**Kick-off: single-axle slope mower, 2.8 m cut**

Our dealers keep asking for a mower for steep hay meadows where a tractor would slide or tip. Farmers and councils want one machine that a person can walk behind or steer by radio from a safe place. We will build a single-axle, petrol-driven slope mower with a 2.8 m cutter bar, about 150 a year. It is a premium product: buyers pay for grip, a clean cut and long life, but dealers must be able to repair it with parts they can order.

What it has to do:

- Drive at up to 8 km/h and work on slopes up to 40°, in air up to 35 °C.
- Weigh no more than 420 kg, since it travels on a trailer. Without the bar it must fit a 2.0 m wide bed; with the bar on it must pass a 3.5 m gate.
- Leave stubble of 50 mm or less, and follow ground that tilts 8° to either side of the machine.
- Let cut grass pass without heaping up. Up to 10 kg may lie on the bar.
- Let one person lift the bar, with that grass on it, by pressing on the handlebar with less than 400 N. The handlebar must bear 400 N. Grip height adjusts by at least 200 mm.
- Survive stones and stumps.
- Let one person change the blades in the field with hand tools.
- Stop drive and blades when the operator lets go or the radio fails, whatever the software does. EN 12733 applies.
- Connect front tools by flat-face quick couplings, DN12 and DN6, which dealers stock.

We have our own sheet-metal, welding, machining and paint shops. Outside firms do castings, forgings, plastics, heat treatment, springs, plating, hoses and electronics.

# The design

**What a 40° slope asks of two wheels**

I budget 330 kg, but adding up the pieces brings me nearer 370 kg, so I size for 370. At 40° the slope pulls with 370 × 9.81 × sin 40° = 2.3 kN. The bar drags with perhaps 0.25 kN. On a 280 mm rolling radius that is about 360 N m per side.

A gearbox with steering clutches would be cheaper and waste less power. But it lets go of one side to turn, which I don't want on a slope, and it is awkward to steer by radio. I choose a hydrostatic drive: one variable pump and one 200 cm³ orbital motor per side, each in its own closed circuit. A motor gives 460 N m at 175 bar with no further gearing, and has a spring-applied brake built in. At 76 rpm the machine does 8 km/h.

Full push at full speed is 3.3 kN × 2.2 m/s = 7.3 kW, and the knives take 5.1 kW. A 17 kW V-twin leaves 27% for losses, so everything at once is about its limit.

Each side carries two tyres, 290 wide, with forty rubber spikes each. One tyre a side would save mass but halve the spikes in the turf. The price is overhang. With the whole weight on one outer tyre, the wheel shaft sees 3.63 kN × 0.322 m = 1.17 kN m beside its outer bearing. At 40 mm diameter that is 186 MPa, and about 250 MPa where the hub's two keyways begin. Quenched and tempered 42CrMo4 yields at 650 MPa or more, but the shaft turns under this load: fatigue at the keyways has to be worked out before release. Two taper roller bearings carry the shaft, so the motor's own bearings don't carry the wheels.

**Balancing on one axle**

Going uphill, the weight falls behind the axle and the bar lifts. I estimate the centre of gravity of everything that the axle carries at about 160 mm over it, so at 40° it moves back 160 × tan 40° = 134 mm. Ballast would suit only one slope. Instead the axle carrier slides under the body, 180 mm to the rear and 20 mm forward, set by a tilt sensor. Downhill there is little travel left, and the bar simply rests harder on the ground.

That isn't enough for 40°, because the drums' torque tips the body too. Uphill, 2.3 kN × 0.28 m = 0.65 kN m lifts the bar as much as another 0.65 / (2.6 × cos 40°) = 0.33 m would, which makes 0.46 m in all. The slide makes up 0.20 m of it, and the bar's surplus weight on the level 275 N × 1.2 m / 2.6 kN = 0.13 m, so the bar lifts off.

The carrier runs on two 30 mm chromed rods. Worst is full drum torque with the carrier at its front end. Each rod takes a 460 N m couple through bushes 150 mm apart, plus half of about 2.6 kN of body weight. Over the 568 mm span that bends it at the rear bush with roughly 405 N m, or about 155 MPa. The left rod guides; the right one is bolted in slots where the slide has put it, so the pair can't bind. A 32 mm cylinder with a load-holding valve is rated at 5 kN, more than the 3.3 kN that the drums can push. At 2 l/min it moves 40 mm/s.

**Letting the grass through**

A bar hung from the body at its middle is simple, but its carrier stands in the cut grass. I carry the bar at its ends instead, from a beam above the crop: a portal. The beam is 70 × 70 × 4 aluminium and weighs 8 kg; steel of the same section would weigh 23 kg, all of it ahead of the axle.

A stump at the right tip, 1.64 m out, mostly slews the machine. The drums can resist with 1643 N × 1.19 m = 1.96 kN m, so the tip sees 1.2 kN. That bends the beam with 1.7 kN m at the bracket, and because the section is turned by 32° its corner reaches about 105 MPa. Welded 6061 keeps little more than that. A blow at speed could bend the beam, so its bracket needs a breakaway that lets go first. The load at which it does has to be worked out and tested, and it adds weight ahead of the axle.

The portal rolls on one 40 mm steel pin, 10° each way between rubber buffers. A driven roll axis would need another cylinder and sensor, while the ground does the job for nothing. The knife drive makes the left end heavy. A coil spring 130 mm right of the pin, pressed by 43 mm at 23 N/mm, gives 129 N m to hold the lifted bar level. A bolt trims it.

**Two knives and their drive**

With one moving knife, about 7.5 kg swinging 20.5 mm each way at 930 rpm would shake the machine with 1.5 kN. I use two opposed knives of nearly equal mass, so most of this cancels. The upper sections have a 70 mm pitch and the lower ones 84, so their pattern repeats only every 420 mm and the cuts are spread over the stroke.

A hydraulic motor at the left shoe turns two eccentrics with 12 mm throw, set 180° apart. Rods drive two rockers, which enlarge the movement to 41 mm. In a jam at mid-stroke the motor's 63 N m gives 5.3 kN on one rod and 3.1 kN at the knife, then the relief valve opens.

Eight leaf-spring arms press the upper knife down between the cutting edges, and nine steel rests carry the lower one. Fixed guides alone would need shimming as the blades wear; the springs follow. I estimate 135 N per arm against 95 N of wedging, still to be tested. For a knife change, each fixed guide comes off by one screw, the arms swing aside, and both knives slide forward off their rockers. The drive stays shut.

**Oil, heat and letting go**

A gear pump on the same shaft feeds knives and axle cylinder through one valve block. The space beside the engine leaves only about 6 l for oil. At 37 l/min drawn that is at most 10 s of rest, too little to cool it. A baffle sends the return the long way round, and a fan cooler does the work: 3.5 kW of losses at 70 W/K is 50 K above the air. Petrol has its own tank, 8 mm from the hot one. How warm it gets there must still be worked out; the gap may need a heat shield.

The key selects walk or radio. Either the lever on the grip or the receiver's safety contact feeds a relay that supplies every valve and pump coil. Without it the pumps centre, the knives stop and the brakes close. The processor can't override that.

Hoses to the wheel motors hang in loops for the axle's travel. Those to the bar arch forward from couplings that reach through the hood, which leaves slack for the roll.

**Building 150 a year**

Chassis, carrier and shoes are laser-cut, folded and welded steel; castings would need patterns that 150 machines hardly repay. Bush seats are bored after welding, because the heat moves them. Hood, cowl and console cover are vacuum-formed ASA, whose tools are far cheaper than injection moulds. Knife sections are laser-cut O1 tool steel, hardened and ground. The knife guard is a sawn PVC profile. Engine, pumps, motors, bearings, valves and hand controls are bought, so dealers can order them.

Tanks and valve block go in first, then engine with pumps, then the carrier from below with its rods pushed in from the rear. Wheels, column and cooler follow. The mower is built aside and goes onto two dowels and four M10 bolts before hood and cowl close the machine.

**Against the memo**

- Cut 2.8 m: met; the divider tips stand 2.86 m apart.
- 8 km/h: met. Above about 5 km/h, though, the advance per half-turn exceeds the 48 mm cutting edge and the stubble gets uneven. The controller must hold 5 km/h while the knives run, if the buyer agrees.
- 40°: torque met, 460 against 360 N m. Tipping sideways: met, 0.44 m × tan 40° = 0.37 m against 0.74 m to the outer tyre's middle. Balance is missed: uphill the bar lifts off and the machine can tip back. The axle must slide further to the rear before release: at least 0.46 − 0.13 = 0.33 m of travel in all, with a reserve still to be worked out. Grip and the engine's lubrication at that angle are to be tested.
- 35 °C air: oil at about 85 °C by estimate, with 3.5 kW of losses. At the engine's full load it is missed: 4.6 kW of losses make 101 °C, and above 90 °C the controller stops the knives. The cooler must reach at least 4.6 kW / 55 K = 84 W/K, which takes room and current; to be tested.
- 420 kg: met on paper at 330 to 370 kg, which leaves 50 kg for the changes named here; to be weighed.
- Bed and gate: met, 1.77 m and 3.10 m.
- Stubble: met, 40 mm. Twenty 8 mm rings come in the box, with M8 × 30 bolts and button screws: four go between skids and shoes, and sixteen on top of the gliding soles, because the bar would sag between its shoes without them. Together they raise the cut to about 49 mm.
- Tilt: met, 10° each way.
- Lifting: on level ground I estimate up to 275 N, plus 73 N for 10 kg of grass, so about 350 N before the breakaway's weight; to be tested. Facing down a steep slope it is missed: the axle has only 20 mm of forward travel, and the bar takes more than 400 N. A longer slide can't cure this, since the drums already run close behind the beam. The operator has to turn the machine across the slope before lifting, which takes no more force than on the level; the manual must say so, as does a laser-marked steel sign below the display, clamped under the stop button and the key switch.
- 400 N on the grips: met. It bends the 22 × 3 tube to about 90 MPa, or 190 MPa if one grip takes it all, against the 355 MPa at which its S355 yields, and loads the gas strut with about 0.65 kN, the column's own weight included; its lock holds 3 kN.
- Grip height: met, about 230 mm of travel.
- Stones and stumps: not met yet at speed; the beam is the weak spot until the breakaway is in and tested. A stone caught near the end of the stroke loads rod and knife harder than at mid-stroke; how hard is to be worked out and tested.
- Blade change, couplings, grass flow: the first two met by layout, the last to be tested.
- Stop on letting go: provided for in the circuit; the stopping times and EN 12733 are to be tested. At 40° each brake must hold 0.65 / 2 = 0.33 kN m, which the motor's maker has to confirm.
- Long life: not shown; knives, drive and wheel shafts need an endurance run.
- Cost: not costed.

To the buyer: the model that follows still has the old beam mount, axle slide and cooler. All three changes hold up its release, because without them the mower misses what you asked for. Even with them, one person can't lift the bar within 400 N while it faces down a steep slope. Will you accept turning it first, and mowing at no more than 5 km/h? Until you answer, both stay open.

design.py (build123d, millimetres) builds the pieces and their assembly, and ends with product, the parts list, where each made piece names the folder of its shop programs. Its other words: bodies: what moves as one, the first standing still; joins: how the copies of a body hold; joints: a tree, each at 0 in the pose drawn; stops: copies that meet at the end of a range; loops: pins that close a linkage; rolls: how it runs on the floor; springs: their two ends; cables: drawn only; order: each copy with the way it comes from, and how far; show: about six seconds of the product at work; along: threaded on before the wire is fixed; yearly: how many are made in a year; spec: the ratings, loads, sizes and flows of such a product; drives: what moves each axis; tools: tool points with their payload. Part 1 of 6:

FILE: design.py
"""Single-axle hydrostatic slope mower with a 2.8 m portal double-knife bar.

x points to the machine's left (the knife drive's end), y to the rear, z up; the origin is on the ground under the axle.
"""
import math
from contextlib import contextmanager
from functools import cache

from build123d import *


# ---------------------------------------------------------------- sizes

# Drums: twin spiked tyres on split rims
AXLE_Z = 280
TYRE_WIDTH, TYRE_R, TYRE_WALL = 290, 224, 8
TYRE_AT = (180, 470)  # middles of the inner and outer tyre, from the carrier's end face
SPIKES, SPIKE_HIGH = 10, 65
SPIKE_ROWS = [(-108, -14, 0), (-37, 0, 0.5), (37, 0, 0), (108, 14, 0.5)]  # place, lean, stagger
BEAD_R, BEAD_Z, LIP_R, RIM_T = 127, 117, 141, 3  # 10 inch bead seat
WHEEL_PILOT, WHEEL_PCD, WHEEL_BOLTS, RIM_PCD = 70, 140, 5, 195
HUB_D, SPACER_T = 176, 12
TYRE_VALVE, TYRE_VALVE_D = (120.4, 45), 11.5  # radius and height on the rim; hole for a TR13 stem

# Bearing unit, along its axis from the carrier's end face
CARRIER_X, END_PLATE_T = 270, 10
SAE_A_PILOT, SAE_A_HOLES = 82.55, 106.4  # SAE J744 flange A
MOTOR_PCD, MOTOR_SHAFT, MOTOR_LONG = 130, 32, 210
WHEEL_SHAFT, TAPER_OD, TAPER_T, TAPER_CUP = 40, 68, 19, 14.5  # bearing 32008
TAPER_AT = (120, 129)  # backs of the two outer rings
SEAL_AT, HUB_AT, HUB_END = 151, 162, 236
HOUSING_FLANGE, WASHER_T = 16, 6
WHEEL_KEYS = [(68, 10, 36), (198, 12, 63)]  # middle, width, length; each twice, opposite

# Axle carrier and its slide
CHANNEL_HALF, CHANNEL_TOP, CHANNEL_BOTTOM, CHANNEL_T = 80, 346, 205, 4
ROD_D, ROD_X, SLEEVE_D, SLEEVE_LONG, GUIDE_BUSH = 30, 170, 45, 190, 30
ROD_Z, ROD_SPIGOT, WIPER_D, WIPER_W = CHANNEL_TOP + SLEEVE_D / 2, 20, 38, 4
SADDLE_Y, SADDLE_T, SADDLE_TOE = 66, 6, 12  # two pairs of saddles hold each sleeve, close to the channel's webs
ROD_FLOAT = 1  # the right rod lies in slots, and is bolted where the slide has put it
TEE_Z, TEE_OUT, TEE_SCREWS = AXLE_Z, 38, [(0, -22), (0, 22)]  # the brakes' tee on the channel's rear face
SHIFT = (-20, 180)
RAM_Z, RAM_EYE_Y, RAM_CLOSED, RAM_LUG_X, RAM_LUG_T = 373, -50, 345, 10.5, 8
RAM_ANCHOR_Y = RAM_EYE_Y + SHIFT[1] + RAM_CLOSED
BELLY_SCREWS = [(x, y) for x in (-150, 150) for y in (-1, 1)]
BELLY_SCREW_Z = 222

# Chassis
SHEET, FLOOR_Z = 3, 400
FLOOR = FLOOR_Z + SHEET
TUB_HALF, TUB_TOP, TUB_FRONT, TUB_REAR = 280, 602, -255, 443
BULKHEAD_Y, NOSE_PLATE_Y, PLATE_T, REAR_T = -125, -230, 10, 6  # rear faces
FRONT_WALL_Y, FRONT_WALL_TOP = 45, 600
PROW = [(260, -50), (200, -135)]
KEEL_X, KEEL_Z, KEEL_T = 92, 352, 6  # two ribs under the floor carry the tool's moment back to the tub
TAIL_Y, TAIL_HALF, TAIL_DECK = TUB_REAR + REAR_T, 125, 441
COVER_Y, COVER_TOP, COVER_T = (494, 800), 578, 4
COVER_BOLTS = [(515, 480), (750, 480)]
ROLL_Z, ROLL_PIN, ROLL_TUBE, ROLL_RANGE = 360, 40, 60, 10
ROLL_COLLAR = 55
ROLL_STOP, ROLL_BUFFER, ROLL_PAD = (125, -215), (50, 30), (52, 50, 8)
# A coil spring of 23 N/mm right of the pin presses with 1 kN. Its 129 N m offset the heavy drive end, so the lifted bar stays level
BALANCE_AT, BALANCE_D, BALANCE_WIRE, BALANCE_COILS, BALANCE_FREE, BALANCE_FITTED = (-130, -162), 48, 6.5, 11, 173, 130
SPRING_SEAT, SEAT_POCKET, SPRING_ARM_Z, SPRING_ARM_T = (54, 8, 10), 12, 232, 10  # the seat's diameter, flange and spigot
BALANCE_TOP = FLOOR_Z - SPRING_SEAT[1]
BALANCE_FOOT = BALANCE_TOP - BALANCE_FITTED
BUFFER = 20  # height of the rubber mounts

# Engine and pumps, from the middle of the engine's rear face
ENGINE_AT = (50, 375, FLOOR + 106)
ENGINE_FEET = [(x, y) for x in (-70, 70) for y in (-45, -200)]
SUMP_PLUG, OIL_SEAT = (5, -75), (-35, -45)
OIL_FILTER_AT, OIL_FILTER_SCREWS = (228, 500, 562), [(-22, 11), (22, 11)]  # behind the rear plate, where it comes off by hand
OIL_FILTER_PORTS = (-16, 16)
BELL_LONG, BELL_PCD, BELL_PILOT = 100, 146, 100
PUMP_PORTS, PUMP_INLET = [(x, y) for y in (185, 275) for x in (-28, 28)], (-36, 362, 15)
SILENCER_AT, SILENCER_D, SILENCER_LONG = (285, 240, 702), 120, 310
SILENCER_FEET, SHIELD_STUDS, SHIELD_R = [(-35, -95), (-35, 85)], (-120, 120), 72
MANIFOLD, MANIFOLD_STUDS, MANIFOLD_GAP, SHIELD_T = (-30, 128, 32), (-80, 80), 12, 1.5  # y and z of the pipe, its diameter
TAIL_PIPE, END_SHIELD_Y, END_SHIELD_D = (8, -10, 32), 79, 132  # the pipe's place on the silencer's end, and its diameter
INTAKE_D, INTAKE_Y = 156, -326  # the engine draws cool air from under the hood, through the front wall
COOLER_AT, COOLER_SIZE, FAN_D, FAN_T = (-117, 560, COVER_TOP + 89), (190, 170, 63), 160, 47  # on the pump cover, behind the oil tank and the engine
COOLER_BOLTS, COOLER_INLET, COOLER_OUTLET = [(-35, -111), (65, -111)], (-80, -70), (-80, 70)
HOSE_SADDLE = (-5, 512)  # the screw of the clamp that carries three hoses behind the engine
TILT_AT, TILT_SCREWS = (-70, 795), [(-28, 0), (28, 0)]  # on the tail's floor
ENGINE_EARTH, CHASSIS_EARTH, LUG = (-112, -50, -70), (-118, 425), (17, 2, 27)  # the lug's eye, thickness and reach
BATTERY = (181, 77, 167)
BATTERY_AT, STRAP_Y = (-149, FRONT_WALL_Y - 2 * SHEET - 0.5 - BATTERY[1] / 2), -15
STRAP_W, STRAP_T, STRAP_R = 30, 1.5, 2
STRAP_LEG, STRAP_HALF = (BATTERY[0] + STRAP_T) / 2 + 0.5, BATTERY[0] / 2 + 16
STRAP_SCREWS = [(BATTERY_AT[0] + hand * STRAP_HALF, STRAP_Y) for hand in (1, -1)]
POWER_BOX_AT, POWER_BOX = (TAIL_HALF + COVER_T, 660, 505), (110, 90, 130)
POWER_BOX_SCREWS, POWER_SOCKETS = [(-30, 40), (30, 40)], (-48, -24, 0, 24, 48)

# Valve block. Each cartridge has its ports on the levels from the top down, and its last one at its nose.
BLOCK_AT, BLOCK, BLOCK_SCREWS = (222, 255), (100, 170, 80), [(-16, 27), (36, -27)]
BLOCK_COLUMN, BLOCK_ROW, LEVELS, LANDS = 26, 55, (61, 46, 31, 16), (18.5, 17, 16, 15)
CARTRIDGES = {  # place, ports, level that its nose reaches, coils
    "Relief valve": ((BLOCK_COLUMN, 0), 2, 2, 0), "Flow regulator": ((-BLOCK_COLUMN, 0), 3, 2, 0), "Knife valve": ((-BLOCK_COLUMN, -BLOCK_ROW), 2, 3, 1),
    "Shift valve": ((-BLOCK_COLUMN, BLOCK_ROW), 4, 3, 2), "Brake valve": ((BLOCK_COLUMN, BLOCK_ROW), 3, 3, 1)}
BLOCK_PORTS = {  # rear (1) or front face, place across, level, thread, bore and depth of the drilling behind it
    "pump": (1, 0, 2, 18, 10, 85), "tank": (-1, 0, 3, 18, 12, 140), "knife": (-1, -BLOCK_COLUMN, 0, 18, 10, 85), "knife return": (-1, BLOCK_COLUMN, 0, 18, 10, 85),
    "ram out": (1, -30, 0, 12, 6, 30), "ram in": (1, -30, 2, 12, 6, 30), "brake": (1, 0, 0, 12, 6, 30), "charge": (1, 30, 1, 12, 6, 30), "brake drain": (1, 30, 3, 12, 6, 30)}
CAVITY_THREAD, CAVITY_MOUTH = 20, 22.4  # M20 x 1.5, with the O-ring's seat
COIL_HIGH = 40

# Tanks
TANK_T, TANK_BOSS = 2, 14
TANK_X, TANK_Z = (-290, -255, -158), (FLOOR + TANK_BOSS, 545, 762)
TANK_Y = {"Fuel": (50, 244), "Oil": (252, 422)}  # two tanks, with air between petrol and hot oil
TANK_FEET = {kind: [(x, y) for x in (-238, -178) for y in (front + 22, rear - 22)] for kind, (front, rear) in TANK_Y.items()}
TANK_STAYS = {"Fuel": (72, 605), "Oil": (400, 605)}  # to the wall that shields them from the engine
TANK_WALL_X, TANK_WALL_TOP = TANK_X[2] + TANK_BOSS, 630
FILLERS = {"Fuel": (-240, 98), "Oil": (-195, 318)}
TANK_OUTLET, TANK_DRAINS, FUEL_OUTLET = (-200, 452), [(-248, 580), (-206, 580)], (-255, 700)  # the fuel outlet has a dip hose
FUEL_BARB, FUEL_CLIP = (26, 16), (20, 6.5)  # reach and stand-off, of the pick-up's outlet and of the clip's loop
SIGHT_GLASS, OIL_SENDER, TANK_PLUG, BAFFLE_Z, BAFFLE_GAP = (-258, 728), (-258, 672), (-208, 337), 556, 40  # the sender's switch opens 1.2 l below the glass
SUCTION = 33  # M33 x 2

# Covers
HOOD_WALL, HOOD_TILT, HOOD_HALF, HOOD_TAPER, HOOD_LONG = 3.2, 17, 294, 0.2, 408
HOOD_ROWS = [  # y, top of the hump, its half width, height of the wing, droop of the wing's edge
    (150, 765, 129, 620, 0), (100, 765, 129, 620, 0), (55, 765, 129, 620, 0), (15, 755, 129, 620, 0), (-15, 742, 129, 620, 4), (-48, 722, 127, 605, 14),
    (-90, 684, 122, 563, 28), (-130, 622, 111, 523, 38), (-160, 535, 92, 493, 40), (-185, 470, 76, 468, 40), (-208, 445, 76, 445, 38),
    (-245, 425, 76, 425, 32), (-290, 414, 76, 414, 26), (-345, 405, 76, 405, 24)]
HOOD_FOOT = -118  # the front corners end flat, to stand on the trimming table
HOOD_WINDOW = [(112, 10), (112, -105, 200), (97, -200, 200), (62, -301, 45)]
HOOD_SCREWS, NOSE_SCREWS = [(-200, 22), (200, 22)], [(-118, -64), (118, -64)]
COUPLERS, COUPLER_TAIL = [(165, 40, 22), (168, -38, 22), (140, -2, 16)], 26  # on the hood's slope, with their threads
HOOD_PLUG, HOOD_PLUG_D, COWL_PLUG, COWL_PLUG_D = (119.4, -30, 124.8), 9, (0, 41, 79.6), 28  # blanking plugs on the hump's flanks and the cowl's nose
COWL_WALL, COWL_LONG, VALLEY_TILT, VALLEY_AT = 2.8, 412, 11, 75
COWL_ROWS = [  # along the rim, crest, half width, half width of the valley's floor, how far the valley is sunk
    (-10, -25, 30, 6, 0), (-2, 15, 42, 8, 0), (16, 52, 55, 9, 0), (44, 76, 65, 10, 0), (75, 97, 74, 10, 0), (98, 108, 80, 10, 0.15), (118, 116, 85, 12, 1), (145, 123, 90, 15, 1),
    (180, 126, 96, 20, 1), (225, 120, 101, 26, 1), (272, 106, 104, 32, 1), (320, 86, 105, 37, 1), (365, 61, 105, 42, 1), (410, 26, 105, 46, 1), (450, -4, 105, 48, 1)]
COWL_SCREWS = [(0, 215), (0, 290)]
CONSOLE_WALL, CONSOLE_LONG, CONSOLE_RIM, CONSOLE_FLARE, CONSOLE_LEAN = 2.4, 336, 116, 15, 22
CONSOLE_ROWS = [  # along the rim in the middle and at the side, height, half width of the front face, shoulder, depth of the scoop
    (-8, 44, -18, 36, -24, 0), (6, 56, 20, 38, 6, 0), (28, 72, 46, 42, 26, 1), (66, 96, 59, 51, 38, 8), (130, 140, 73, 66, 44, 13), (200, 200, 81, 84, 46, 12),
    (265, 265, 82, 103, 45, 5), (300, 300, 80, 113, 43, 0), (335, 335, 77, 123, 41, 0), (375, 375, 73, 134, 39, 0)]
CONSOLE_DECK, CONSOLE_T, PANEL_AT = 4, 2, 322
CONSOLE_SCREWS, CONSOLE_SCREW_UP = (25, 165), 11
PANEL_HOLES = [(-85, 22), (0, 52), (85, 22)]  # stop button, display, key switch; 22 mm holes to IEC 60947-5-1
SIGN_T = 1  # the slope sign lies under the stop button and the key switch
DECK = 22  # of a contact block

# Column
COLUMN_PIVOT, COLUMN_SLOPE, COLUMN_LONG, COLUMN = (578, 618), 41, 490, (60, 50)
CHEEK_T, GAITER_X = 4, 88
COLUMN_BUTT, COLUMN_UP, COLUMN_STOP_T = 25, 14, 8  # the butt meets a stop before the gas spring is fully out
BAR_AT, BAR_D, BAR_HALF, GRIP_END = (985, 1000), 22, 262, (400, 1180, 950)
STRUT_FOOT, STRUT_HEAD = (1010, 470), (1130, 870)
STRUT_OUT, STRUT_STROKE, STRUT_FORK = 533, 200, 10.3
POD_AT, POD_SCREW = 191, (5, -17.5, 26)
CASE_AT, CASE = 355, (140, 180, 70)  # controller case, along the column
CASE_SCREWS, LID_SCREWS = [(0, -72), (0, 72)], [(x, y) for x in (-62, 62) for y in (-82, 82)]
GLAND_PITCH, GLAND_Z, GLAND_LONG = 38, 38, 12
GLANDS = {(-1, 1): (36, 8, 5, 22), (0, 1): (34, 6, 5, 18), (1, 1): (22, 1, 10, 0), (-1, -1): (26, 3, 6, 11), (1, -1): (26, 3, 6, 11)}  # place and end: size, and the seal's holes, their bore and circle
BOARD, BOARD_T, BOARD_Z = (-55, 55, -60, 80), 1.6, 12
BOARD_HOLES = [(x, y) for x in (-50, 0, 50) for y in (-55, 55)]
BOARD_PLUGS = {"supply": (48, 42), "stop button": (22, 42), "pumps": (-32, 43), "valves": (2, 43), "sensors": (-45, -2), "pods and lever": (-31, -44), "display and receiver": (22, -44),
               "throttle": (40, -30), "key": (-2, -44), "tilt sensor": (20, -4)}  # pin 1
RECEIVER_AT, RECEIVER_SCREWS = (0, 190), [(-48, 0), (48, 0)]

# Ways for hoses and leads, each with a grommet: left, right, bottom, top, corner radius, thickness of the sheet
WINDOWS = {"Floor": (178, 264, 370, 432, 12, SHEET), "Wall": (168, 268, 409, 574, 12, SHEET), "Battery": (-112, -36, 544, 578, 12, SHEET), "Rear": (150, 266, 411, 556, 20, REAR_T),
           "Tail": (-60, 100, 520, 680, 20, SHEET), "Harness": (-94, -50, 645, 715, 20, COVER_T), "Suction": (707, 763, 502, 548, 20, COVER_T),
           "Axle": (92, 195, AXLE_Z - 38, AXLE_Z + 38, 12, CHANNEL_T), "Console": (65, 115, 195, 285, 20, CONSOLE_T)}
TUB_LOW = 452  # the right wall, under the tanks

# Portal
BEAM_ENDS, BEAM_EDGE, BEAM_TILT = (-1592, 1233), (-439, 447), 32  # edge: y and z of the upper front edge
BEAM, PORTAL_T = 70, 4
LEG_SLOPE, LEG_WIDTHS, LEG_KNEE = 56, (163, 70, 44), 76
POST_Y, POST_IN, POST, POST_Z = -570, 22, (60, 70), (62, 254)
FOOT_T, SHOE_T = 12, 8
FOOT_Y = POST_Y - POST[1]
SHOE_Y = FOOT_Y - FOOT_T
FOOT_BOLTS = {hand: [(inward, z) for inward in pair for z in (222, 108)] for hand, pair in [(1, (76, 22)), (-1, (36, 4))]}  # in from the beam's end, and height
BRACKET_HALF, BRACKET_DEEP, BRACKET_REAR_T = (229, 115), 215, 12
BRACKET_BOLT_X, BRACKET_BOLT_AT, FLANGE_T = 85, (97, 185), 12
FLANGE_DOWEL, FLANGE_DOWELS = 12, [(-55, 140), (55, 140)]
INSERT_D, INSERT_PITCH = 14, 1.5  # steel inserts take the M10 bolts that go into aluminium
PARKING_X, PARKING_AT, PARKING_T = (-45, 0, 45), 95, 12
TOOL_HOSES = (19, 19, 12)  # pressure, return, drain
HOSE_CLAMPS, HOSE_AT, CLAMP_SCREW = (420, 680, 940, 1190), (4, 25, 43), 57  # down the beam's rear face

# Cutter bar
CUT_Z, SECTION_T, SECTION_LONG, BEVEL = 40, 3, 80, 22
BACK_W, BACK_T, KNIFE_PLAY = 25, 6, 0.05
BAR_FRONT, BAR_W, BAR_T, BAR_X = -825, 70, 12, (-1625, 1205)
BAR_TOP = CUT_Z + SECTION_T
BAR_BOTTOM = BAR_TOP - BAR_T
KNIFE_Y = BAR_FRONT - 0.15 - BACK_W / 2
UPPER_PITCH, LOWER_PITCH = 70, 84
UPPER_SECTIONS = [-1598 + UPPER_PITCH * k for k in range(41)]
LOWER_SECTIONS = [-1590 + LOWER_PITCH * k for k in range(34)]
GUIDE_PITCH = 5 * UPPER_PITCH
ARMS = [UPPER_SECTIONS[2], *(UPPER_SECTIONS[6] + GUIDE_PITCH * k for k in range(7))]
GUIDES = [ARMS[1] + GUIDE_PITCH * (k - 0.5) for k in range(8)]
RESTS = [*GUIDES, ARMS[0] - 74]  # the last carries the knives' free end
ARM_Y, HEAD_D, HEAD_HIGH, HOLDER_T, DRIVER_T = -708, 56, 36, 8, 4
ARM_BORE, ARM_OD, ARM_W, ARM_BEARINGS = 12, 28, 8, (1, 17)  # bearing 6001
LEAF_T, LEAF_R, LEAF_W, LEAF_ROOT, LEAF_DROP, LEAF_FREE = 2.5, 4, (32, 16), 30, 6.5, 7  # a guide arm is bent 7 degrees further than it sits
LEAF_TAB, LEAF_SCREWS = (10, 3.6), [(0, -20.5), (0, 20.5)]
PRESS_AT, DRIVER_RIVETS = 28, [(-14, 20), (14, 20)]  # ahead of the back's rivets: the arms press between the cutting edges
DRIVER_Y = KNIFE_Y - PRESS_AT
HOLDER_BOLTS, GUIDE_W, GUIDE_TOP, GUIDE_PLAY = (-30, 30), 24, 64, 0.5
REST_W, REST_T, REST_NOSE, REST_SCREWS = 44, 7, 38, [(-11, -815), (11, -815)]  # the nose carries the lower sections ahead of where the arms press
WEAR_T = 4  # gliding soles and head rest
BAR_MID = BAR_FRONT + BAR_W / 2
BAR_PADS, PAD_BOLTS = {1: 1173, -1: -1593}, (-15, 15)
GUARD_X, GUARD_T = (-1665, -205, 1240), 2
GUARD_HALVES = {"left": (GUARD_X[1] + 1, GUARD_X[2]), "right": GUARD_X[:2]}
GUARD_HOOKS, GUARD_HOOK_Y, GUARD_SPARE = (-1420, -440, 10, 980), -880, 90  # beside each hook's hole lies a spare pair

# Shoes and knife drive
SOLE_Z, SOLE_T, SOLE_TIP, RIM_X = 13, 6, -1140, 1425
SOLE_TOP = SOLE_Z + SOLE_T
TUBE_IN, TUBE_D, TUBE_Z = 11, 32, 172
TUBE_WALL = 8  # the guard tube carries the front end of the rockers' pin
SKID_BOLTS, SKID_T = (-420, -30), 5  # from the shoe plate; they give the lowest cut, and 8 mm rings from the box, here and on the gliding soles, raise it to 49
SWATH_IN, TOE = {1: 98, -1: 58}, 7
SWATH_T, FIN_T, FIN_BOLTS = 3, 6, [(-872, 150), (-905, 105)]
SWATH_BOLTS = [(-734, 195), (-701, 134), (-829, 100)]  # for a swath stick
ROCKER_AT, ROCKER_NOSE, NOSE_FOOT, LEVER_T = (1262, 146), 22, 4, 12
ROCKER_ARM, ROCKER_PIN_AT = {1: 100, -1: 112}, {1: 58.5, -1: 65.5}  # front and rear; each nose pushes at the height of its knife's back
STROKE, CON_ROD, THROW, CRANK_Z = 41, 90, 12, 84
ROD_RISE = CRANK_Z + THROW - ROCKER_AT[1] + ROCKER_PIN_AT[1]
CRANK_AT = (ROCKER_AT[0] + math.sqrt(CON_ROD ** 2 - ROD_RISE ** 2), CRANK_Z)
DRIVE_MID, ROCKER_GAP, ROCKER_HUB = -827, 10, 77  # the two rockers and rods lie either side of this y
CRANK_PCD, CRANK_PILOT, CRANK_BEARINGS = 100, 80, (8, 110)
CRANK_BORE, CRANK_OD, CRANK_W = 35, 72, 17  # bearing 6207; a jammed knife puts 9 kN on the front one, of the 15 kN that it bears
CRANK_SOCKET, CRANK_HOLLOW, CRANK_RUN_OUT = 20, (3, 42), 36  # the motor's shaft lies in the crank's rear end; a cross hole ends its keyway
CRANK_END, CRANK_FILLET, CRANK_KEY, CRANK_RINGS = 28, 1.2, (167, 8, 50), (90, 102)
ECCENTRIC_D, ECCENTRIC_OD, ECCENTRIC_W, ECCENTRIC_LONG, ECCENTRIC_LEAD = 60, 85, 13, 31.5, 1.3  # bearing 61912
WRIST_D, WRIST_CLIP = 16, LEVER_T + LEVER_T + 4  # needle bearing HK1612; the circlip's place from the pin's head
WRIST_OIL_WAY = LEVER_T + 8  # from the pin's head to its cross hole
ROCKER_PIN, ROCKER_STUB, LUG_T, LOCKING_RING = 16, 13, 12, 4.5  # taper locking rings 13 x 16 clamp the pin in the lug
THRUST_T, ROCKER_SHIM, ROCKER_SHIMS = 1.5, 0.5, 3  # none to six shims take up what the weldment leaves of end float
HEAD_HALF, HEAD_STRAP_T, HEAD_DEEP, HEAD_WALL = 24, 8, {1: 16, -1: 15}, 14.5  # upper and lower knife
HEAD_STEP = (3.3, 2.5, 0.5)  # of the lower head: behind the slot's floor, deep, and its corner's radius
HEAD_RIVETS, HEAD_PINS = {1: 3, -1: 2}, {1: [UPPER_SECTIONS[-1]], -1: [LOWER_SECTIONS[-1], LOWER_SECTIONS[-1] + LOWER_PITCH / 2]}  # rivets shared with the sections, and its own
HEAD_REST_X, HEAD_REST_SCREWS = (1170, 1260), [(x, KNIFE_Y) for x in (1185, 1245)]
HEAD_GUIDE_T = 22  # above the bar
HEAD_SHIMS = ["Thick", "Thick", "Thin", "Thin"]  # picked to leave the heads 0.2 to 0.3 of play, and taken out as they wear
SHIM_T = {"Thick": 0.5, "Thin": 0.3}
KNIFE_X = (UPPER_SECTIONS[0] - UPPER_PITCH / 2, ROCKER_AT[0] - HEAD_HALF - 1)

# Standard parts
PRESS, LIGHT_PRESS, SEAT = 0.04, 0.02, 0.01  # interference of rings and pins; SEAT is k5 for a ball bearing's inner ring
PITCH = {3: 0.5, 4: 0.7, 5: 0.8, 6: 1, 8: 1.25, 10: 1.5, 12: 1.75, 16: 2}
HEX_HEAD = {6: (10, 4), 8: (13, 5.3), 10: (16, 6.4), 12: (18, 7.5), 16: (24, 10)}
CAP_HEAD = {3: (5.5, 2.5), 4: (7, 3), 5: (8.5, 4), 6: (10, 5), 8: (13, 6), 10: (16, 8), 12: (18, 10)}
WELD_NUT = {4: (9, 3.5, 6, 0.65), 6: (11, 5, 8, 0.75), 8: (14, 6.5, 10.5, 0.9)}  # DIN 929: flats, height, hole, pilot
LOCK_WASHER = {8: (8.7, 13.5, 2.5), 16: (17, 25.4, 3.4)}  # wedge-locking pair
WASHERS, HEAVY_WASHER = {8: (8.4, 16, 1.6), 10: (10.5, 20, 2)}, (13, 35, 5)  # ISO 7089 and DIN 6340: bore, outside, thickness
TOOTHED_T = 0.8
CIRCLIP = {16: (15.2, 1, 2.2), 35: (33, 1.5, 3.9)}  # DIN 471: groove, thickness, width
LOCK_NUT = {8: (6.8, 9.2), 16: (14.8, 19.6)}
BUTTON_HEAD = {4: (7.6, 2.2, 2.5), 6: (10.5, 3.3, 4), 8: (14, 4.4, 5)}
KEYS = {6: (6, 3.5, 2.8), 6.35: (6.35, 3.6, 2.9), 8: (7, 4, 3.3), 10: (8, 5, 3.3), 12: (8, 5, 3.3)}  # DIN 6885: height, depth in shaft and in hub
CONNECTORS = {10: (14, 4), 12: (17, 6), 14: (19, 7), 16: (22, 9), 18: (24, 11), 20: (27, 12), SUCTION: (41, 23)}  # ISO 9974 studs: flats and bore

# ---------------------------------------------------------------- features

CUT = Mode.SUBTRACT
X, Y, Z = Vector(1, 0, 0), Vector(0, 1, 0), Vector(0, 0, 1)
BOTH = (1, -1)


def sin(angle):
    return math.sin(math.radians(angle))


def cos(angle):
    return math.cos(math.radians(angle))


def tan(angle):
    return math.tan(math.radians(angle))


def level(z):
    """Sketch plane with the coordinates (x, y); it builds upward."""
    return Plane.XY.offset(z)


def side(x):
    """Sketch plane with the coordinates (y, z); it builds toward +x."""
    return Plane.YZ.offset(x)


def across(y):
    """Sketch plane with the coordinates (x, z); it builds toward the front."""
    return Plane.XZ.offset(-y)


def rect(x0, x1, y0, y1, r=0):
    return [(x0, y0, r), (x1, y0, r), (x1, y1, r), (x0, y1, r)]


def both_sides(half):
    """An outline that is symmetric about its second axis, from the corners of one half."""
    return [*half, *((-p[0], *p[1:]) for p in reversed(half) if p[0])]


def circle_of(count, diameter, first=0):
    return [(diameter / 2 * cos(first + k * 360 / count), diameter / 2 * sin(first + k * 360 / count)) for k in range(count)]


def shifted(points, by):
    return [(u + by[0], v + by[1]) for u, v in points]


def outline(corners):
    """Sketch through corners (u, v) or (u, v, radius)."""
    with BuildSketch() as sketch:
        Polygon(*[p[:2] for p in corners], align=None)
        for p in corners:
            if len(p) > 2 and p[2]:
                fillet(sketch.vertices().sort_by_distance((*p[:2], 0))[0], p[2])
    return sketch.sketch


def slab(plane, corners, thickness, mode=Mode.ADD):
    """Extrudes an outline from the plane."""
    extrude(plane * outline(corners), abs(thickness), dir=plane.z_dir * math.copysign(1, thickness), mode=mode)


def boss(plane, centres, diameter, height, mode=Mode.ADD):
    """Extrudes circles from the plane."""
    with BuildSketch() as sketch, Locations(*centres):
        Circle(diameter / 2)
    extrude(plane * sketch.sketch, abs(height), dir=plane.z_dir * math.copysign(1, height), mode=mode)


def holes(plane, centres, diameter, depth):
    boss(plane, centres, diameter, depth, CUT)


def slots(plane, centres, length, width, depth, angle=0, mode=CUT):
    with BuildSketch() as sketch, Locations(*centres):
        SlotOverall(length, width, rotation=angle)
    extrude(plane * sketch.sketch, abs(depth), dir=plane.z_dir * math.copysign(1, depth), mode=mode)


def hexagon(plane, flats, height, mode=Mode.ADD):
    slab(plane, circle_of(6, flats / cos(30)), height, mode)


def spun(corners, plane=Plane.XY, mode=Mode.ADD):
    """Revolves corners (radius, z) about the plane's normal."""
    revolve(plane.location * Plane.XZ.location * outline(corners), Axis(plane.origin, plane.z_dir), mode=mode)


def countersinks(plane, centres, diameter, head):
    """90 degree countersinks, sunk into the face that the plane lies on."""
    for u, v in centres:
        spun([(0, 0), (head / 2, 0), (diameter / 2, (diameter - head) / 2), (0, (diameter - head) / 2)], plane.shift_origin(plane.from_local_coords((u, v))), CUT)


def tube_profile(bore, outside, z0, z1, edge=0.5):
    """Section of a ring with its four edges chamfered."""
    a, b = bore / 2, outside / 2
    return [(a + edge, z0), (b - edge, z0), (b, z0 + edge), (b, z1 - edge), (b - edge, z1), (a + edge, z1), (a, z1 - edge), (a, z0 + edge)]


def folded(points, t, r):
    """Section of bent sheet: points run along one face, the metal lies on their left, r is the inside radius."""
    p = [Vector(*q) for q in points]
    normals = [Z.cross(b - a).normalized() for a, b in zip(p, p[1:])]
    near, far = [], []
    for k, q in enumerate(p):
        a, b = normals[max(k - 1, 0)], normals[min(k, len(normals) - 1)]
        turn = a.cross(b).Z
        inner, outer = (r, r + t) if abs(turn) > 1e-9 else (0, 0)
        other = q + (a + b) * (t / (1 + a.dot(b)))
        near.append((q.X, q.Y, outer if turn > 0 else inner))
        far.append((other.X, other.Y, inner if turn > 0 else outer))
    return near + far[::-1]


def bent_plane(plane, a, b, t, angle, r):
    """Plane of the wall that follows a bend along the edge a-b: x runs along the bend, y away from it."""
    start, end = plane.from_local_coords(a), plane.from_local_coords(b)
    along = (end - start).normalized()
    centre = start + plane.z_dir * (t + r if angle > 0 else -r)
    turn = Axis((0, 0, 0), along)
    return Plane(centre + (start - centre).rotate(turn, angle), along, plane.z_dir.rotate(turn, angle))


def bend(plane, a, b, t, angle, r):
    """Adds a bend on the left of the edge a-b of a wall, toward the plane's normal if the angle is positive, and gives the next wall's plane."""
    start, end, up = plane.from_local_coords(a), plane.from_local_coords(b), plane.z_dir * t
    edge = Face(Wire.make_polygon([start, end, end + up, start + up]))
    revolve(edge, Axis(start + plane.z_dir * (t + r if angle > 0 else -r), (end - start) * angle), abs(angle))
    return bent_plane(plane, a, b, t, angle, r)


def bent_rod(points, radius, diameter, bore=0):
    """Sweeps a rod or tube through points, with one centre-line radius."""
    with BuildLine() as path:
        FilletPolyline(*points, radius=radius)
    with BuildSketch() as section:
        Circle(diameter / 2)
        if bore:
            Circle(bore / 2, mode=CUT)
    sweep(Plane(points[0], z_dir=Vector(points[1]) - Vector(points[0])) * section.sketch, path.line)


def flowing(rows):
    """A smooth face, symmetric about x = 0, that follows rows of control points (x, y, z) from the middle outward."""
    rows = [[Vector(*p) for p in both_sides(row[::-1])] for row in rows]
    for _ in range(2):
        rows = [rows[0], *([p * w + q * (1 - w) for p, q in zip(a, b)] for a, b in zip(rows, rows[1:]) for w in (0.75, 0.25)), rows[-1]]
    knots = [0, 0, 0, *range(len(rows[0]) - 2), *[len(rows[0]) - 3] * 3]
    return Shell.make_loft([Wire([Edge.make_bspline(row, knots, 3)]) for row in rows[:1] + rows[3:-3] + rows[-1:]]).face()


def skin(face, wall, corners, z0, z1):
    """A formed shell: the tool's face thickened upward, trimmed to an outline and between two heights."""
    add(Solid.thicken(face, wall if face.normal_at().Z > 0 else -wall))
    slab(level(z0), corners, z1 - z0, Mode.INTERSECT)


def tapped(plane, centres, size, depth):
    """Blind tapped holes into the face that the plane lies on; the tap drill goes three pitches further."""
    holes(plane, centres, size, -depth)
    holes(plane, centres, round(size - PITCH[size] + 0.01, 1), -depth - 3 * PITCH[size])


def drilling(plane, diameter, depth):
    """A blind hole with the drill's point, into the face that the plane lies on."""
    spun([(0, 0), (diameter / 2, 0), (diameter / 2, -depth), (0, -depth - 0.3 * diameter)], plane, CUT)


def nut_holes(plane, centres, size, depth):
    """Holes for the pilots of weld nuts."""
    holes(plane, centres, WELD_NUT[size][2], depth)


def window(name, plane, hand=1):
    left, right, bottom, top, r, t = WINDOWS[name]
    slab(plane, rect(hand * left, hand * right, bottom, top, r), t, CUT)


def shaft_keyway(diameter, middle, width, length, way=1):
    slots(side(way * (diameter / 2 - KEYS[width][1])), [(0, middle)], length + 0.2, width, 10 * way, 90)


def hub_keyway(bore, width, z0, z1, plane=Plane.XY):
    slab(plane.offset(z0), rect(0, bore / 2 + KEYS[width][2], -width / 2 - 0.02, width / 2 + 0.02), z1 - z0, CUT)


def shaft_key(diameter, middle, width, length):
    """The key that a bought unit's shaft is sold with."""
    slots(side(diameter / 2 - KEYS[width][1]), [(0, middle)], length, width, KEYS[width][0], 90, Mode.ADD)


def facing(origin, normal, x=None):
    return Plane(origin, x, normal) if x else Plane(origin, z_dir=normal)


def tilted(origin, angle):
    """A plane that rises toward the rear by the angle."""
    return Plane(origin, X, (0, -sin(angle), cos(angle)))


def flipped(plane, z=0):
    """The plane moved by z, and turned over about its x."""
    return Plane(plane.origin + plane.z_dir * z, plane.x_dir, -plane.z_dir)


def seen_in(frame, plane):
    return Plane(frame.location.inverse() * plane.location)


def within(frame, plane):
    """A plane that is given in the frame, in the machine's coordinates."""
    return Plane(frame.location * plane.location)


def at(plane, *centres):
    """The plane, moved to each centre (u, v) or (u, v, w)."""
    return [Plane(plane.from_local_coords(p), plane.x_dir, plane.z_dir) for p in centres]


def spot(plane, *centre):
    return at(plane, centre)[0]


def turned(plane, angle):
    return Plane(plane.location * Rot(0, 0, angle))


def lying(origin, u, v, inside, t):
    """Plane of a plate whose sketch runs along u and v, and whose metal lies on the side 'inside' of the origin."""
    normal = u.cross(v)
    return Plane(Vector(origin) + inside * (t if normal.dot(inside) < 0 else 0), u, normal)


def end_x(hand, inward):
    """x of a place that lies so far in from the beam's left (1) or right (-1) end."""
    return BEAM_ENDS[hand > 0] - hand * inward


# ---------------------------------------------------------------- frames of the sub-assemblies

HUBS = {hand: Plane((hand * CARRIER_X, 0, AXLE_Z), Z, hand * X) for hand in BOTH}
WHEEL_MOTORS = {1: HUBS[1], -1: turned(HUBS[-1], 180)}  # both have their ports to the rear
SHAFT = Plane(ENGINE_AT, X, Y)
SHIELD_FRAME = Plane((0, 0, 0), (cos(40), 0, -sin(40)), (sin(40), 0, cos(40)))  # in the silencer's frame
HOOD = tilted((0, 75, 615), HOOD_TILT)
NOSE = tilted((0, -130, 523), 45)
COWL = tilted((0, -180, 462), 47)
VALLEY = within(COWL, tilted((0, 0, VALLEY_AT), -VALLEY_TILT))
STEM = tilted((0, *COLUMN_PIVOT), COLUMN_SLOPE)
CONSOLE = tilted((0, 765, 826), 47)
PANEL = Plane((0, PANEL_AT + 2 * CONSOLE_T, 40), -X, Y)  # in the console's frame
PORTAL = Plane((0, *BEAM_EDGE), X, (0, cos(BEAM_TILT), sin(BEAM_TILT)))  # y runs down the beam's front face, z to the rear
FLANGE = PORTAL.offset(BEAM)
FLANGE_FOLD = ((-105, 205), (105, 205), FLANGE_T, 90 - BEAM_TILT, FLANGE_T)
TONGUE_Z = bent_plane(FLANGE, *FLANGE_FOLD).origin.Z + FLANGE_T
CRANK = Plane((CRANK_AT[0], SHOE_Y - SHOE_T, CRANK_AT[1]), X, -Y)
CRANK_MID = CRANK.origin.Y - DRIVE_MID
STRUT_WAY = Vector(0, *STRUT_FOOT) - Vector(0, *STRUT_HEAD)
GRIP_WAY = Vector(GRIP_END) - Vector(BAR_HALF, *BAR_AT)
SHOES = {hand: Plane((end_x(hand, TUBE_IN), SHOE_Y - SHOE_T, 0), (cos(toe), sin(toe), 0), Z) for hand, toe in [(1, 0), (-1, -TOE)]}
LEG_DEEP = (BEAM - 1) * cos(LEG_SLOPE - BEAM_TILT)


def leg_start(depth):
    """How far down the leg the beam's front face lies, at that depth under the leg's top."""
    return depth * tan(LEG_SLOPE - BEAM_TILT)


def leg_end(depth):
    """The same for the post's rear face."""
    return (BEAM_EDGE[0] - POST_Y) / cos(LEG_SLOPE) + depth * tan(LEG_SLOPE)


def leg_point(down, depth):
    """(y, z) of a point of the leg."""
    return (BEAM_EDGE[0] - down * cos(LEG_SLOPE) + depth * sin(LEG_SLOPE), BEAM_EDGE[1] - down * sin(LEG_SLOPE) - depth * cos(LEG_SLOPE))


LEG_EDGE = [Vector(LEG_WIDTHS[0], 0), Vector(LEG_WIDTHS[1], LEG_KNEE), Vector(LEG_WIDTHS[2], leg_end(0))]  # the leg's inner edge: (inward, down)


def leg_width(down):
    a, b = LEG_EDGE[:2] if down < LEG_KNEE else LEG_EDGE[1:]
    return a.X + (b.X - a.X) * (down - a.Y) / (b.Y - a.Y)


# ---------------------------------------------------------------- standard parts

def shank(size, length):
    spun([(0, 0), (size / 2, 0), (size / 2, 0.6 - length), (size / 2 - 0.6, -length), (0, -length)])


def hex_body(flats, height, z=0):
    hexagon(level(z), flats, height)
    edge = 0.06 * flats
    spun([(flats / 2, z + height), (flats, z + height), (flats, z + height - 6.5 * edge)], mode=CUT)


def make_hex_bolt(size, length):
    with BuildPart() as bolt:
        hex_body(*HEX_HEAD[size])
        shank(size, length)
    return bolt.part


def make_cap_screw(size, length):
    head, key = CAP_HEAD[size]
    with BuildPart() as screw:
        spun([(0, 0), (head / 2, 0), (head / 2, 0.9 * size), (0.45 * head, size), (0, size)])
        hexagon(level(size), key, -0.55 * size, CUT)
        shank(size, length)
    return screw.part


def make_button_screw(size, length):
    head, high, key = BUTTON_HEAD[size]
    with BuildPart() as screw:
        spun([(0, 0), (head / 2, 0), (head / 2, 0.15 * high), (0.4 * head, 0.68 * high), (0.22 * head, high), (0, high)])
        hexagon(level(high), key, -0.6 * high, CUT)
        shank(size, length)
    return screw.part


def make_sunk_screw(size, length):
    with BuildPart() as screw:
        spun([(0, 0), (1.12 * size, 0), (size / 2, -0.62 * size), (0, -0.62 * size)])
        shank(size, length)
        hexagon(level(0), CAP_HEAD[size][1] - 1, -0.4 * size, CUT)
    return screw.part


def make_set_screw(size, length):
    with BuildPart() as screw:
        shank(size, length)
        hexagon(level(0), size / 2, -0.55 * size, CUT)
    return screw.part


def make_weld_nut(size):
    flats, high, hole, pilot = WELD_NUT[size]
    with BuildPart() as nut:
        hex_body(flats, high)
        boss(level(0), [(0, 0)], hole - 0.1, -pilot)
        holes(level(-pilot), [(0, 0)], size, high + pilot)
    return nut.part


def make_thin_nut(size):
    flats, high = {10: (16, 5), 12: (18, 6), 16: (22, 6), 22: (30, 7)}[size]
    with BuildPart() as nut:
        hex_body(flats, high)
        holes(level(0), [(0, 0)], size, high)
    return nut.part


def make_rivet_nut():
    """As set in the beam's wall."""
    with BuildPart() as nut:
        spun([(3.6, 1.5), (6.5, 1.5), (6.5, 0), (4.5, 0), (4.5, -PORTAL_T), (6, -PORTAL_T), (6, -PORTAL_T - 1.6), (4.45, -PORTAL_T - 1.8), (4.45, -13), (3, -13), (3, -6.5), (3.6, -6.5)])
    return nut.part


def make_lock_nut(size):
    flats, (body, high) = HEX_HEAD[size][0], LOCK_NUT[size]
    with BuildPart() as nut:
        hex_body(flats, body)
        spun([(0, 0), (0.47 * flats, 0), (0.47 * flats, body), (0.4 * flats, high), (0, high)])
        holes(level(0), [(0, 0)], size, 2 * size)
    return nut.part


def make_shoulder_screw(length):
    """ISO 7379, shoulder 12, thread M10; the shoulder seats on z = 0."""
    with BuildPart() as screw:
        spun([(0, 0), (5.98, 0), (5.98, length), (9, length), (9, length + 8), (8, length + 9), (0, length + 9)])
        hexagon(level(length + 9), 6, -5, CUT)
        shank(10, 16)
    return screw.part


def make_ring(bore, outside, length, edge=0.3):
    """Bushes, spacers, washers and the rings of sealed bearings."""
    with BuildPart() as ring:
        spun(tube_profile(bore, outside, 0, length, edge))
    return ring.part


def make_key(width, length):
    with BuildPart() as key:
        slots(level(0), [(0, 0)], length, width, KEYS[width][0], mode=Mode.ADD)
    return key.part


def make_rivet(grip):
    """Countersunk rivet, set flush at both ends."""
    with BuildPart() as rivet:
        spun([(0, 0), (4.35, 0), (2.5, -1.85), (2.5, 1.85 - grip), (4.35, -grip), (0, -grip)])
    return rivet.part


def make_grease_nipple():
    """DIN 71412 A, M6."""
    with BuildPart() as part:
        shank(6, 5.5)
        hexagon(level(0), 7, 3)
        spun([(0, 3), (2.4, 3), (2.4, 5.5), (3.25, 7.5, 1.5), (2, 10.5), (0, 10.5)])
    return part.part


def make_dowel(diameter, length):
    r, edge = diameter / 2, diameter / 10
    with BuildPart() as pin:
        spun([(0, 0), (r - edge, 0), (r, edge), (r, length - edge), (r - edge, length), (0, length)])
    return pin.part


def make_cover_mount():
    with BuildPart() as mount:
        spun([(0, 0), (10, 0), (10, BUFFER), (0, BUFFER)])
        shank(6, 10)
        holes(level(BUFFER), [(0, 0)], 6, -9)
    return mount.part


def make_roll_buffer():
    diameter, high = ROLL_BUFFER
    with BuildPart() as buffer:
        spun([(0, 0), (diameter / 2, 0), (diameter / 2, high, 2), (0, high)])
        shank(10, 28)
    return buffer.part


def make_blanking_plug(hole, wall):
    r = hole / 2
    with BuildPart() as plug:
        spun([(0, 2.5), (r + 1, 2.2), (r + 3, 1), (r + 3, 0), (r, 0), (r, -wall - 0.3), (r + 1.2, -wall - 0.3), (r - 1, -wall - 4), (0, -wall - 4)])
    return plug.part


def make_rod_wiper():
    r = ROD_D / 2
    with BuildPart() as wiper:
        spun([(r + 1, 0), (WIPER_D / 2, 0), (WIPER_D / 2, WIPER_W), (r + 1.5, WIPER_W), (r, WIPER_W + 2), (r - 0.1, WIPER_W + 1), (r + 1, WIPER_W - 2)])
    return wiper.part


def make_thread_insert():
    with BuildPart() as insert:
        shank(INSERT_D, FOOT_T)
        holes(level(0), [(0, 0)], 10, -FOOT_T)
    return insert.part


def make_taper_cup():
    with BuildPart() as cup:
        spun([(29, 0), (TAPER_OD / 2 - 1, 0), (TAPER_OD / 2, 1), (TAPER_OD / 2, TAPER_CUP), (32.6, TAPER_CUP)])
    return cup.part


def make_taper_cone():
    with BuildPart() as cone:
        spun([(WHEEL_SHAFT / 2, 0.5), (20.5, 0), (24, 0), (24, 2), (23.6, 2), (26.3, 15.5), (27.5, 15.5), (27.5, TAPER_T), (21, TAPER_T), (WHEEL_SHAFT / 2, TAPER_T - 1)])
        with Locations(*[Rot(0, 0, k * 18) * Pos(27.65, 0, 8) * Rot(0, 12.4, 0) for k in range(20)]):
            Cone(2.95, 3.27, 11.5)  # rollers
    return cone.part


def make_shaft_seal():
    with BuildPart() as seal:
        spun([(36, 0), (36, 8), (25.5, 8), (25, 6), (25.6, 4), (25, 1.5), (27, 0), (28, 0), (28, 6), (34, 6), (34, 0)])
    return seal.part


def make_shaft_nut():
    with BuildPart() as nut:
        spun([(20, 0), (29, 0), (29, 6), (25, 9), (20, 9)])
        with Locations((0, 0, 4.5)), PolarLocations(29, 4):
            Box(5, 6, 9, mode=CUT)
    return nut.part


def make_circlip(shaft):
    groove, t, width = CIRCLIP[shaft]
    eyes = [(hand * 3, -groove / 2 - 2) for hand in BOTH]
    with BuildPart() as clip:
        boss(level(0), [(0, 0.4)], groove + 2 * width - 0.8, t)
        boss(level(0), eyes, 4.4, t)
        holes(level(0), [(0, 0)], groove, t)
        holes(level(0), eyes, 1.7, t)
        slab(level(0), rect(-1, 1, -shaft, 0), t, CUT)
    return clip.part


def make_grommet(name):
    """A rubber U profile, closed to a ring in its window."""
    left, right, bottom, top, r, t = WINDOWS[name]
    ring = lambda more: rect((left - right) / 2 - more, (right - left) / 2 + more, (bottom - top) / 2 - more, (top - bottom) / 2 + more, r + more)
    with BuildPart() as grommet:
        slab(level(0), ring(0), t)
        slab(level(0), ring(3.5), -2)
        slab(level(t), ring(3.5), 2)
        slab(level(-2), ring(-1.5), t + 4, CUT)
    return grommet.part


def make_fuel_clip():
    """Rubber-lined P-clip; the hose runs along y."""
    with BuildPart() as clip:
        slab(level(0), rect(-8, FUEL_CLIP[0], -8, 8, 2), 1)
        boss(across(8), [FUEL_CLIP], 2 * FUEL_CLIP[1], 16)
        holes(across(8), [FUEL_CLIP], 8, 16)
        holes(level(0), [(0, 0)], 8.4, 1)
    return clip.part


def nipple(plane, size, length=24):
    """A hose connector as sold on its unit: hexagon, thread and bore."""
    flats, way = CONNECTORS[size]
    hexagon(plane, flats, length - 8)
    boss(plane, [(0, 0)], size, length)
    holes(plane.offset(length), [(0, 0)], way, -length)


def make_hose_fitting(size, thread=10, length=24):
    with BuildPart() as fitting:
        shank(size, thread)
        nipple(level(0), size, length)
        holes(level(0), [(0, 0)], CONNECTORS[size][1], -thread)
    return fitting.part


def make_hose_end(size, hose):
    """Swivel nut and crimped ferrule; the connector's mouth is z = 0."""
    flats, way = CONNECTORS[size]
    r = hose / 2 + 2.5
    with BuildPart() as end:
        hex_body(flats, 13, -7)
        spun([(0, 6), (r - 3, 6), (r - 3, 9), (r, 11), (r, 16), (r - 1, 17), (r - 1, HOSE_END - 6), (r, HOSE_END - 5), (r, HOSE_END), (0, HOSE_END)])
        holes(level(0), [(0, 0)], size, -7)
        holes(level(0), [(0, 0)], way, HOSE_END)
    return end.part


def make_fuel_pick_up():
    """The dip hose is pushed on its barb first, and goes in through the socket; the outlet looks down."""
    with BuildPart() as fitting:
        shank(18, 10)
        hexagon(level(0), CONNECTORS[18][0], 8)
        spun([(0, -30), (2.6, -30), (3.4, -25), (2.8, -25), (2.8, 8), (8, 8), (8, 26, 3), (0, 26)])
        spun([(0, 0), (6, 0), (6, 14), (2.8, 14), (2.8, FUEL_BARB[0] - 5), (3.4, FUEL_BARB[0] - 5), (2.6, FUEL_BARB[0]), (0, FUEL_BARB[0])], facing((0, 0, FUEL_BARB[1]), -Y))
        slab(level(26), rect(-2, 2, -14, 6, 1.5), 6)  # the tap's handle
        holes(level(-30), [(0, 0)], 4, 32 + FUEL_BARB[1])
        holes(across(0), [(0, FUEL_BARB[1])], 4, FUEL_BARB[0])
    return fitting.part

def make_brake_tee():
    with BuildPart() as tee:
        slab(level(0), rect(-11, 11, -30, 30, 6), 4)
        slab(level(0), rect(-11, 11, -11, 11), TEE_OUT + 12)
        for plane in (facing((11, 0, TEE_OUT), X), facing((-11, 0, TEE_OUT), -X), level(TEE_OUT + 12)):
            nipple(plane, 12, 20)
        holes(level(0), TEE_SCREWS, 6.6, 4)
    return tee.part


def make_coupler_socket(size):
    """Flat-face quick coupling: the half that stays on the machine."""
    r = size / 2
    with BuildPart() as socket:
        spun([(0, -COUPLER_TAIL), (r - 0.6, -COUPLER_TAIL), (r, 0.6 - COUPLER_TAIL), (r, 0), (r + 1, 0), (r + 1, 32), (r + 4, 33), (r + 4, 52), (0, 52)])
        hexagon(level(0), size + 5, 10)
        holes(level(-COUPLER_TAIL), [(0, 0)], r, COUPLER_TAIL + 52)
    return socket.part


def make_coupler_plug(size):
    """The half on the tool's hose, with its ferrule."""
    r = size / 2
    with BuildPart() as plug:
        spun([(0, 52), (r + 2, 52), (r + 2, 58), (r + 4.5, 60), (r + 4.5, 78), (r + 1, 82), (r + 1, 104), (r - 2, 106), (r - 2, 112), (r + 0.5, 114), (r + 0.5, 145), (0, 145)])
        hexagon(level(88), size + 5, 14)
        holes(level(52), [(0, 0)], r, 93)
    return plug.part


def make_parking_socket():
    with BuildPart() as socket:
        shank(12, PARKING_T)
        hexagon(level(0), 24, 14)
        spun([(0, 14), (11, 14), (11, 26), (14, 28), (14, 52), (12, 54), (12, 66), (8, 66), (8, 50), (0, 50)])
    return socket.part


def make_hose_clamp():
    """Three-way clamp block on one screw."""
    with BuildPart() as clamp:
        slab(side(-10), rect(-9, 65, 0, 25, 3), 20)
        for v, d in zip(HOSE_AT, TOOL_HOSES):
            holes(side(-10), [(v, 12)], d + 0.5, 20)
        holes(level(0), [(0, CLAMP_SCREW)], 6.4, 25)
        holes(level(0), [(0, CLAMP_SCREW)], 13.5, 1.5)
    return clamp.part


# ---------------------------------------------------------------- bought units

def make_tyre():
    bead = BEAD_R - 3  # stretched onto the rim
    half = [(bead, BEAD_Z - 20), (bead, BEAD_Z - 8), (BEAD_R, BEAD_Z - 5), (BEAD_R + 4, BEAD_Z), (LIP_R + 2, BEAD_Z), (LIP_R + 7, 133, 10), (185, TYRE_WIDTH / 2 + 2, 45), (216, 133, 26), (TYRE_R, 65, 150)]
    room = [(LIP_R, BEAD_Z - 15), (155, 126, 8), (185, TYRE_WIDTH / 2 - TYRE_WALL + 2, 25), (208, 127, 14), (TYRE_R - TYRE_WALL, 65, 150)]
    mirrored = lambda corners: [(p[0], -p[1], *p[2:]) for p in reversed(corners)]
    with BuildPart() as spike:
        spun([(0, 0), (32, 0), (32, 4), (24, 12), (17, 28), (14.5, 30), (5, SPIKE_HIGH - 4), (2.5, SPIKE_HIGH), (0, SPIKE_HIGH)])
    with BuildPart() as tyre:
        spun([*half, *mirrored(half), *mirrored(room)[::-1], *room[::-1]])
        with Locations(*[Rot(0, 0, (k + stagger) * 360 / SPIKES) * Pos(AXLE_Z - SPIKE_HIGH - abs(lean) / 2, 0, z) * Rot(0, 90 - lean, 0) for z, lean, stagger in SPIKE_ROWS for k in range(SPIKES)]):
            add(spike.part)
    return tyre.part


def make_tyre_valve():
    with BuildPart() as valve:
        spun([(0, -3), (9, -3), (9, -0.4), (TYRE_VALVE_D / 2 + 0.2, 0), (TYRE_VALVE_D / 2 + 0.2, 8), (4, 22), (4, 26), (4.8, 26), (4.8, 36, 2), (0, 36)])
    return valve.part


WHEEL_PORTS = [(22, -95, 18), (-22, -95, 18), (22, -160, 12), (-22, -160, 10)]  # A, B, brake, speed sensor: height, place, size


def make_wheel_motor():
    face = level(-END_PLATE_T)
    with BuildPart() as motor:
        slab(face, rect(-60, 60, -60, 60, 14), -15)
        boss(face, [(0, 0)], SAE_A_PILOT, 6)
        spun([(0, -25), (48, -25), (48, -60), (44, -64), (44, -128), (51, -130), (51, -190), (47, -192), (47, -204), (40, -MOTOR_LONG), (0, -MOTOR_LONG)])
        slab(level(-118), rect(-38, 38, -50, 50, 5), 46)  # port block
        slab(level(-175), rect(-34, 34, -50, 50, 5), 30)
        holes(face, circle_of(4, MOTOR_PCD, 45), 12, -15)
        holes(level(0), [(0, 0)], 35.1, -90)
        for u, v, size in WHEEL_PORTS:
            nipple(facing((u, -50, v), -Y), size, 16)
    return motor.part


def make_wheel_motor_shaft():
    with BuildPart() as shaft:
        spun([(0, -89.9), (17.5, -89.9), (17.5, 1.8), (MOTOR_SHAFT / 2 - 0.01, 1.8), (MOTOR_SHAFT / 2 - 0.01, 45), (15, 46), (0, 46)])
        shaft_key(MOTOR_SHAFT, 24, 10, 40)
    return shaft.part


KNIFE_PORTS = [(24, 22, 20), (-24, 22, 20), (0, -20, 14)]
KNIFE_MOUTHS = [facing((u, v, -165), (0, sin(30) * (v > 0), -cos(30))).offset(36) for u, v, _ in KNIFE_PORTS]
HOSE_END = 38


def make_knife_motor():
    face = level(-SHOE_T)
    with BuildPart() as motor:
        spun([(0, -SHOE_T), (60, -SHOE_T), (60, -22), (47, -26), (47, -58), (50, -60), (50, -84), (44, -92), (0, -92)])
        boss(face, [(0, 0)], CRANK_PILOT - 0.05, 5)
        slab(level(-165), rect(-42, 42, -40, 42, 10), 75)
        holes(face, circle_of(4, CRANK_PCD, 45), 8, -14)
        holes(level(0), [(0, 0)], 25.1, -70)
        holes(level(-60), [(0, 0)], 32.2, -10)
        for mouth, (*_, size) in zip(KNIFE_MOUTHS, KNIFE_PORTS):
            nipple(mouth.offset(-44), size, 44)
        hexagon(facing((0, 46, -72), Y), 19, 16)  # run-down valve
    return motor.part


def make_knife_motor_shaft():
    with BuildPart() as shaft:
        spun([(0, -69.9), (16, -69.9), (16, -60.1), (12.5, -60.1), (12.5, 1.8), (9.99, 1.8), (9.99, 31), (9, 32), (0, 32)])
        shaft_key(CRANK_SOCKET, 17, 6, 25)
    return shaft.part


MANIFOLD_SEAT = facing((0, MANIFOLD[0] + MANIFOLD[2] / 2 + MANIFOLD_GAP, MANIFOLD[1]), Y, X)


def make_engine_block():
    pipe_y, pipe_z, pipe = MANIFOLD
    with BuildPart() as block:
        slab(across(0), [(-88, -106), (88, -106), (100, -40, 30), (80, 70, 40), (-80, 70, 40), (-100, -40, 30)], 225)
        boss(across(0), [(0, 0)], BELL_PCD + 20, 20)
        boss(across(0), [(0, 0)], BELL_PILOT - 0.05, -4)
        for hand in BOTH:
            barrel = Plane((0, -135 - 12 * hand, 0), Y, (hand * sin(45), 0, cos(45)))
            boss(barrel.offset(60), [(0, 0)], 88, 120)
            for k in range(8):
                slab(barrel.offset(98 + 11 * k), rect(-62, 62, -54, 54, 16), 4)  # fins
            slab(barrel.offset(179), rect(-60, 60, -50, 50, 14), 24)
            slab(barrel.offset(203), rect(-50, 50, -40, 40, 22), 20)  # rocker cover
            boss(across(-90), [(hand * 118, pipe_z)], pipe, -60)  # exhaust port
        slab(side(-134), rect(pipe_y - pipe / 2, pipe_y + pipe / 2, pipe_z - pipe / 2, pipe_z + pipe / 2, 15), 268)  # exhaust manifold
        boss(facing((118, pipe_y, pipe_z), (SILENCER_AT[0] - ENGINE_AT[0] - 118, 0, SILENCER_AT[2] - ENGINE_AT[2] - pipe_z)), [(0, 0)], 30, 62)
        boss(MANIFOLD_SEAT, [(x, 0) for x in MANIFOLD_STUDS], 16, -MANIFOLD_GAP - 6)
        holes(MANIFOLD_SEAT, [(x, 0) for x in MANIFOLD_STUDS], 6, -12)
        slab(level(60), rect(-35, 35, -200, -110, 8), 160)  # carburettor
        boss(across(-100), [(-128, -35)], 70, 115)  # starter
        slab(level(160), rect(-24, 24, -110, -72, 5), 50)  # throttle and choke actuator
        boss(across(-72), [(0, 195)], 14, -12)
        boss(side(90), [OIL_SEAT], 68, 26)  # adapter on the oil filter's seat
        for u in OIL_FILTER_PORTS:
            nipple(facing((104, OIL_SEAT[0] + u, OIL_SEAT[1] + 24), Z), 12, 30)
        boss(side(ENGINE_EARTH[0]), [ENGINE_EARTH[1:]], 20, 26)  # earth boss
        holes(side(ENGINE_EARTH[0]), [ENGINE_EARTH[1:]], 8, 18)
        hexagon(spot(level(-106), *SUMP_PLUG), 17, -8)  # drain plug
        holes(across(0), circle_of(4, BELL_PCD, 45), 8, 18)
        holes(level(-106), ENGINE_FEET, 10, 22)
        holes(across(4), [(0, 0)], 30.1, 200)
    return block.part


def make_engine_cowling():
    with BuildPart() as cowling:
        slab(across(-225), [(-95, -100, 30), (95, -100, 30), (128, -20, 40), (128, 90, 40), (70, 175, 40), (-110, 175, 40), (-150, 90, 40), (-150, -20, 40)], 75)
        boss(across(INTAKE_Y), [(0, 0)], INTAKE_D + 6, -30)
        holes(across(INTAKE_Y), [(0, 0)], INTAKE_D, -30)  # fan's eye, with the chaff screen at its floor
        for r in range(22, 76, 9):
            spun(rect(r, r + 5, -30, -34), across(INTAKE_Y), CUT)
        slab(level(175), rect(-60, 40, -245, -225), 45)
        slab(level(220), rect(-150, 90, -250, -45, 22), 62)  # air cleaner
        chamfer(cowling.edges().group_by(Axis.Z)[-1], 10)
        slab(level(282), rect(-115, 55, -225, -70, 14), 8)
        slots(level(287), [(-75 + 30 * k, -147) for k in range(4)], 125, 10, 3, 90)
    return cowling.part


def make_engine_crankshaft():
    with BuildPart() as shaft:
        spun([(0, -195.9), (15, -195.9), (15, 6), (12.69, 6), (12.69, 49), (11.7, 50), (0, 50)])  # 25.4 mm to SAE J609
        shaft_key(25.4, 32, 6.35, 30)
    return shaft.part
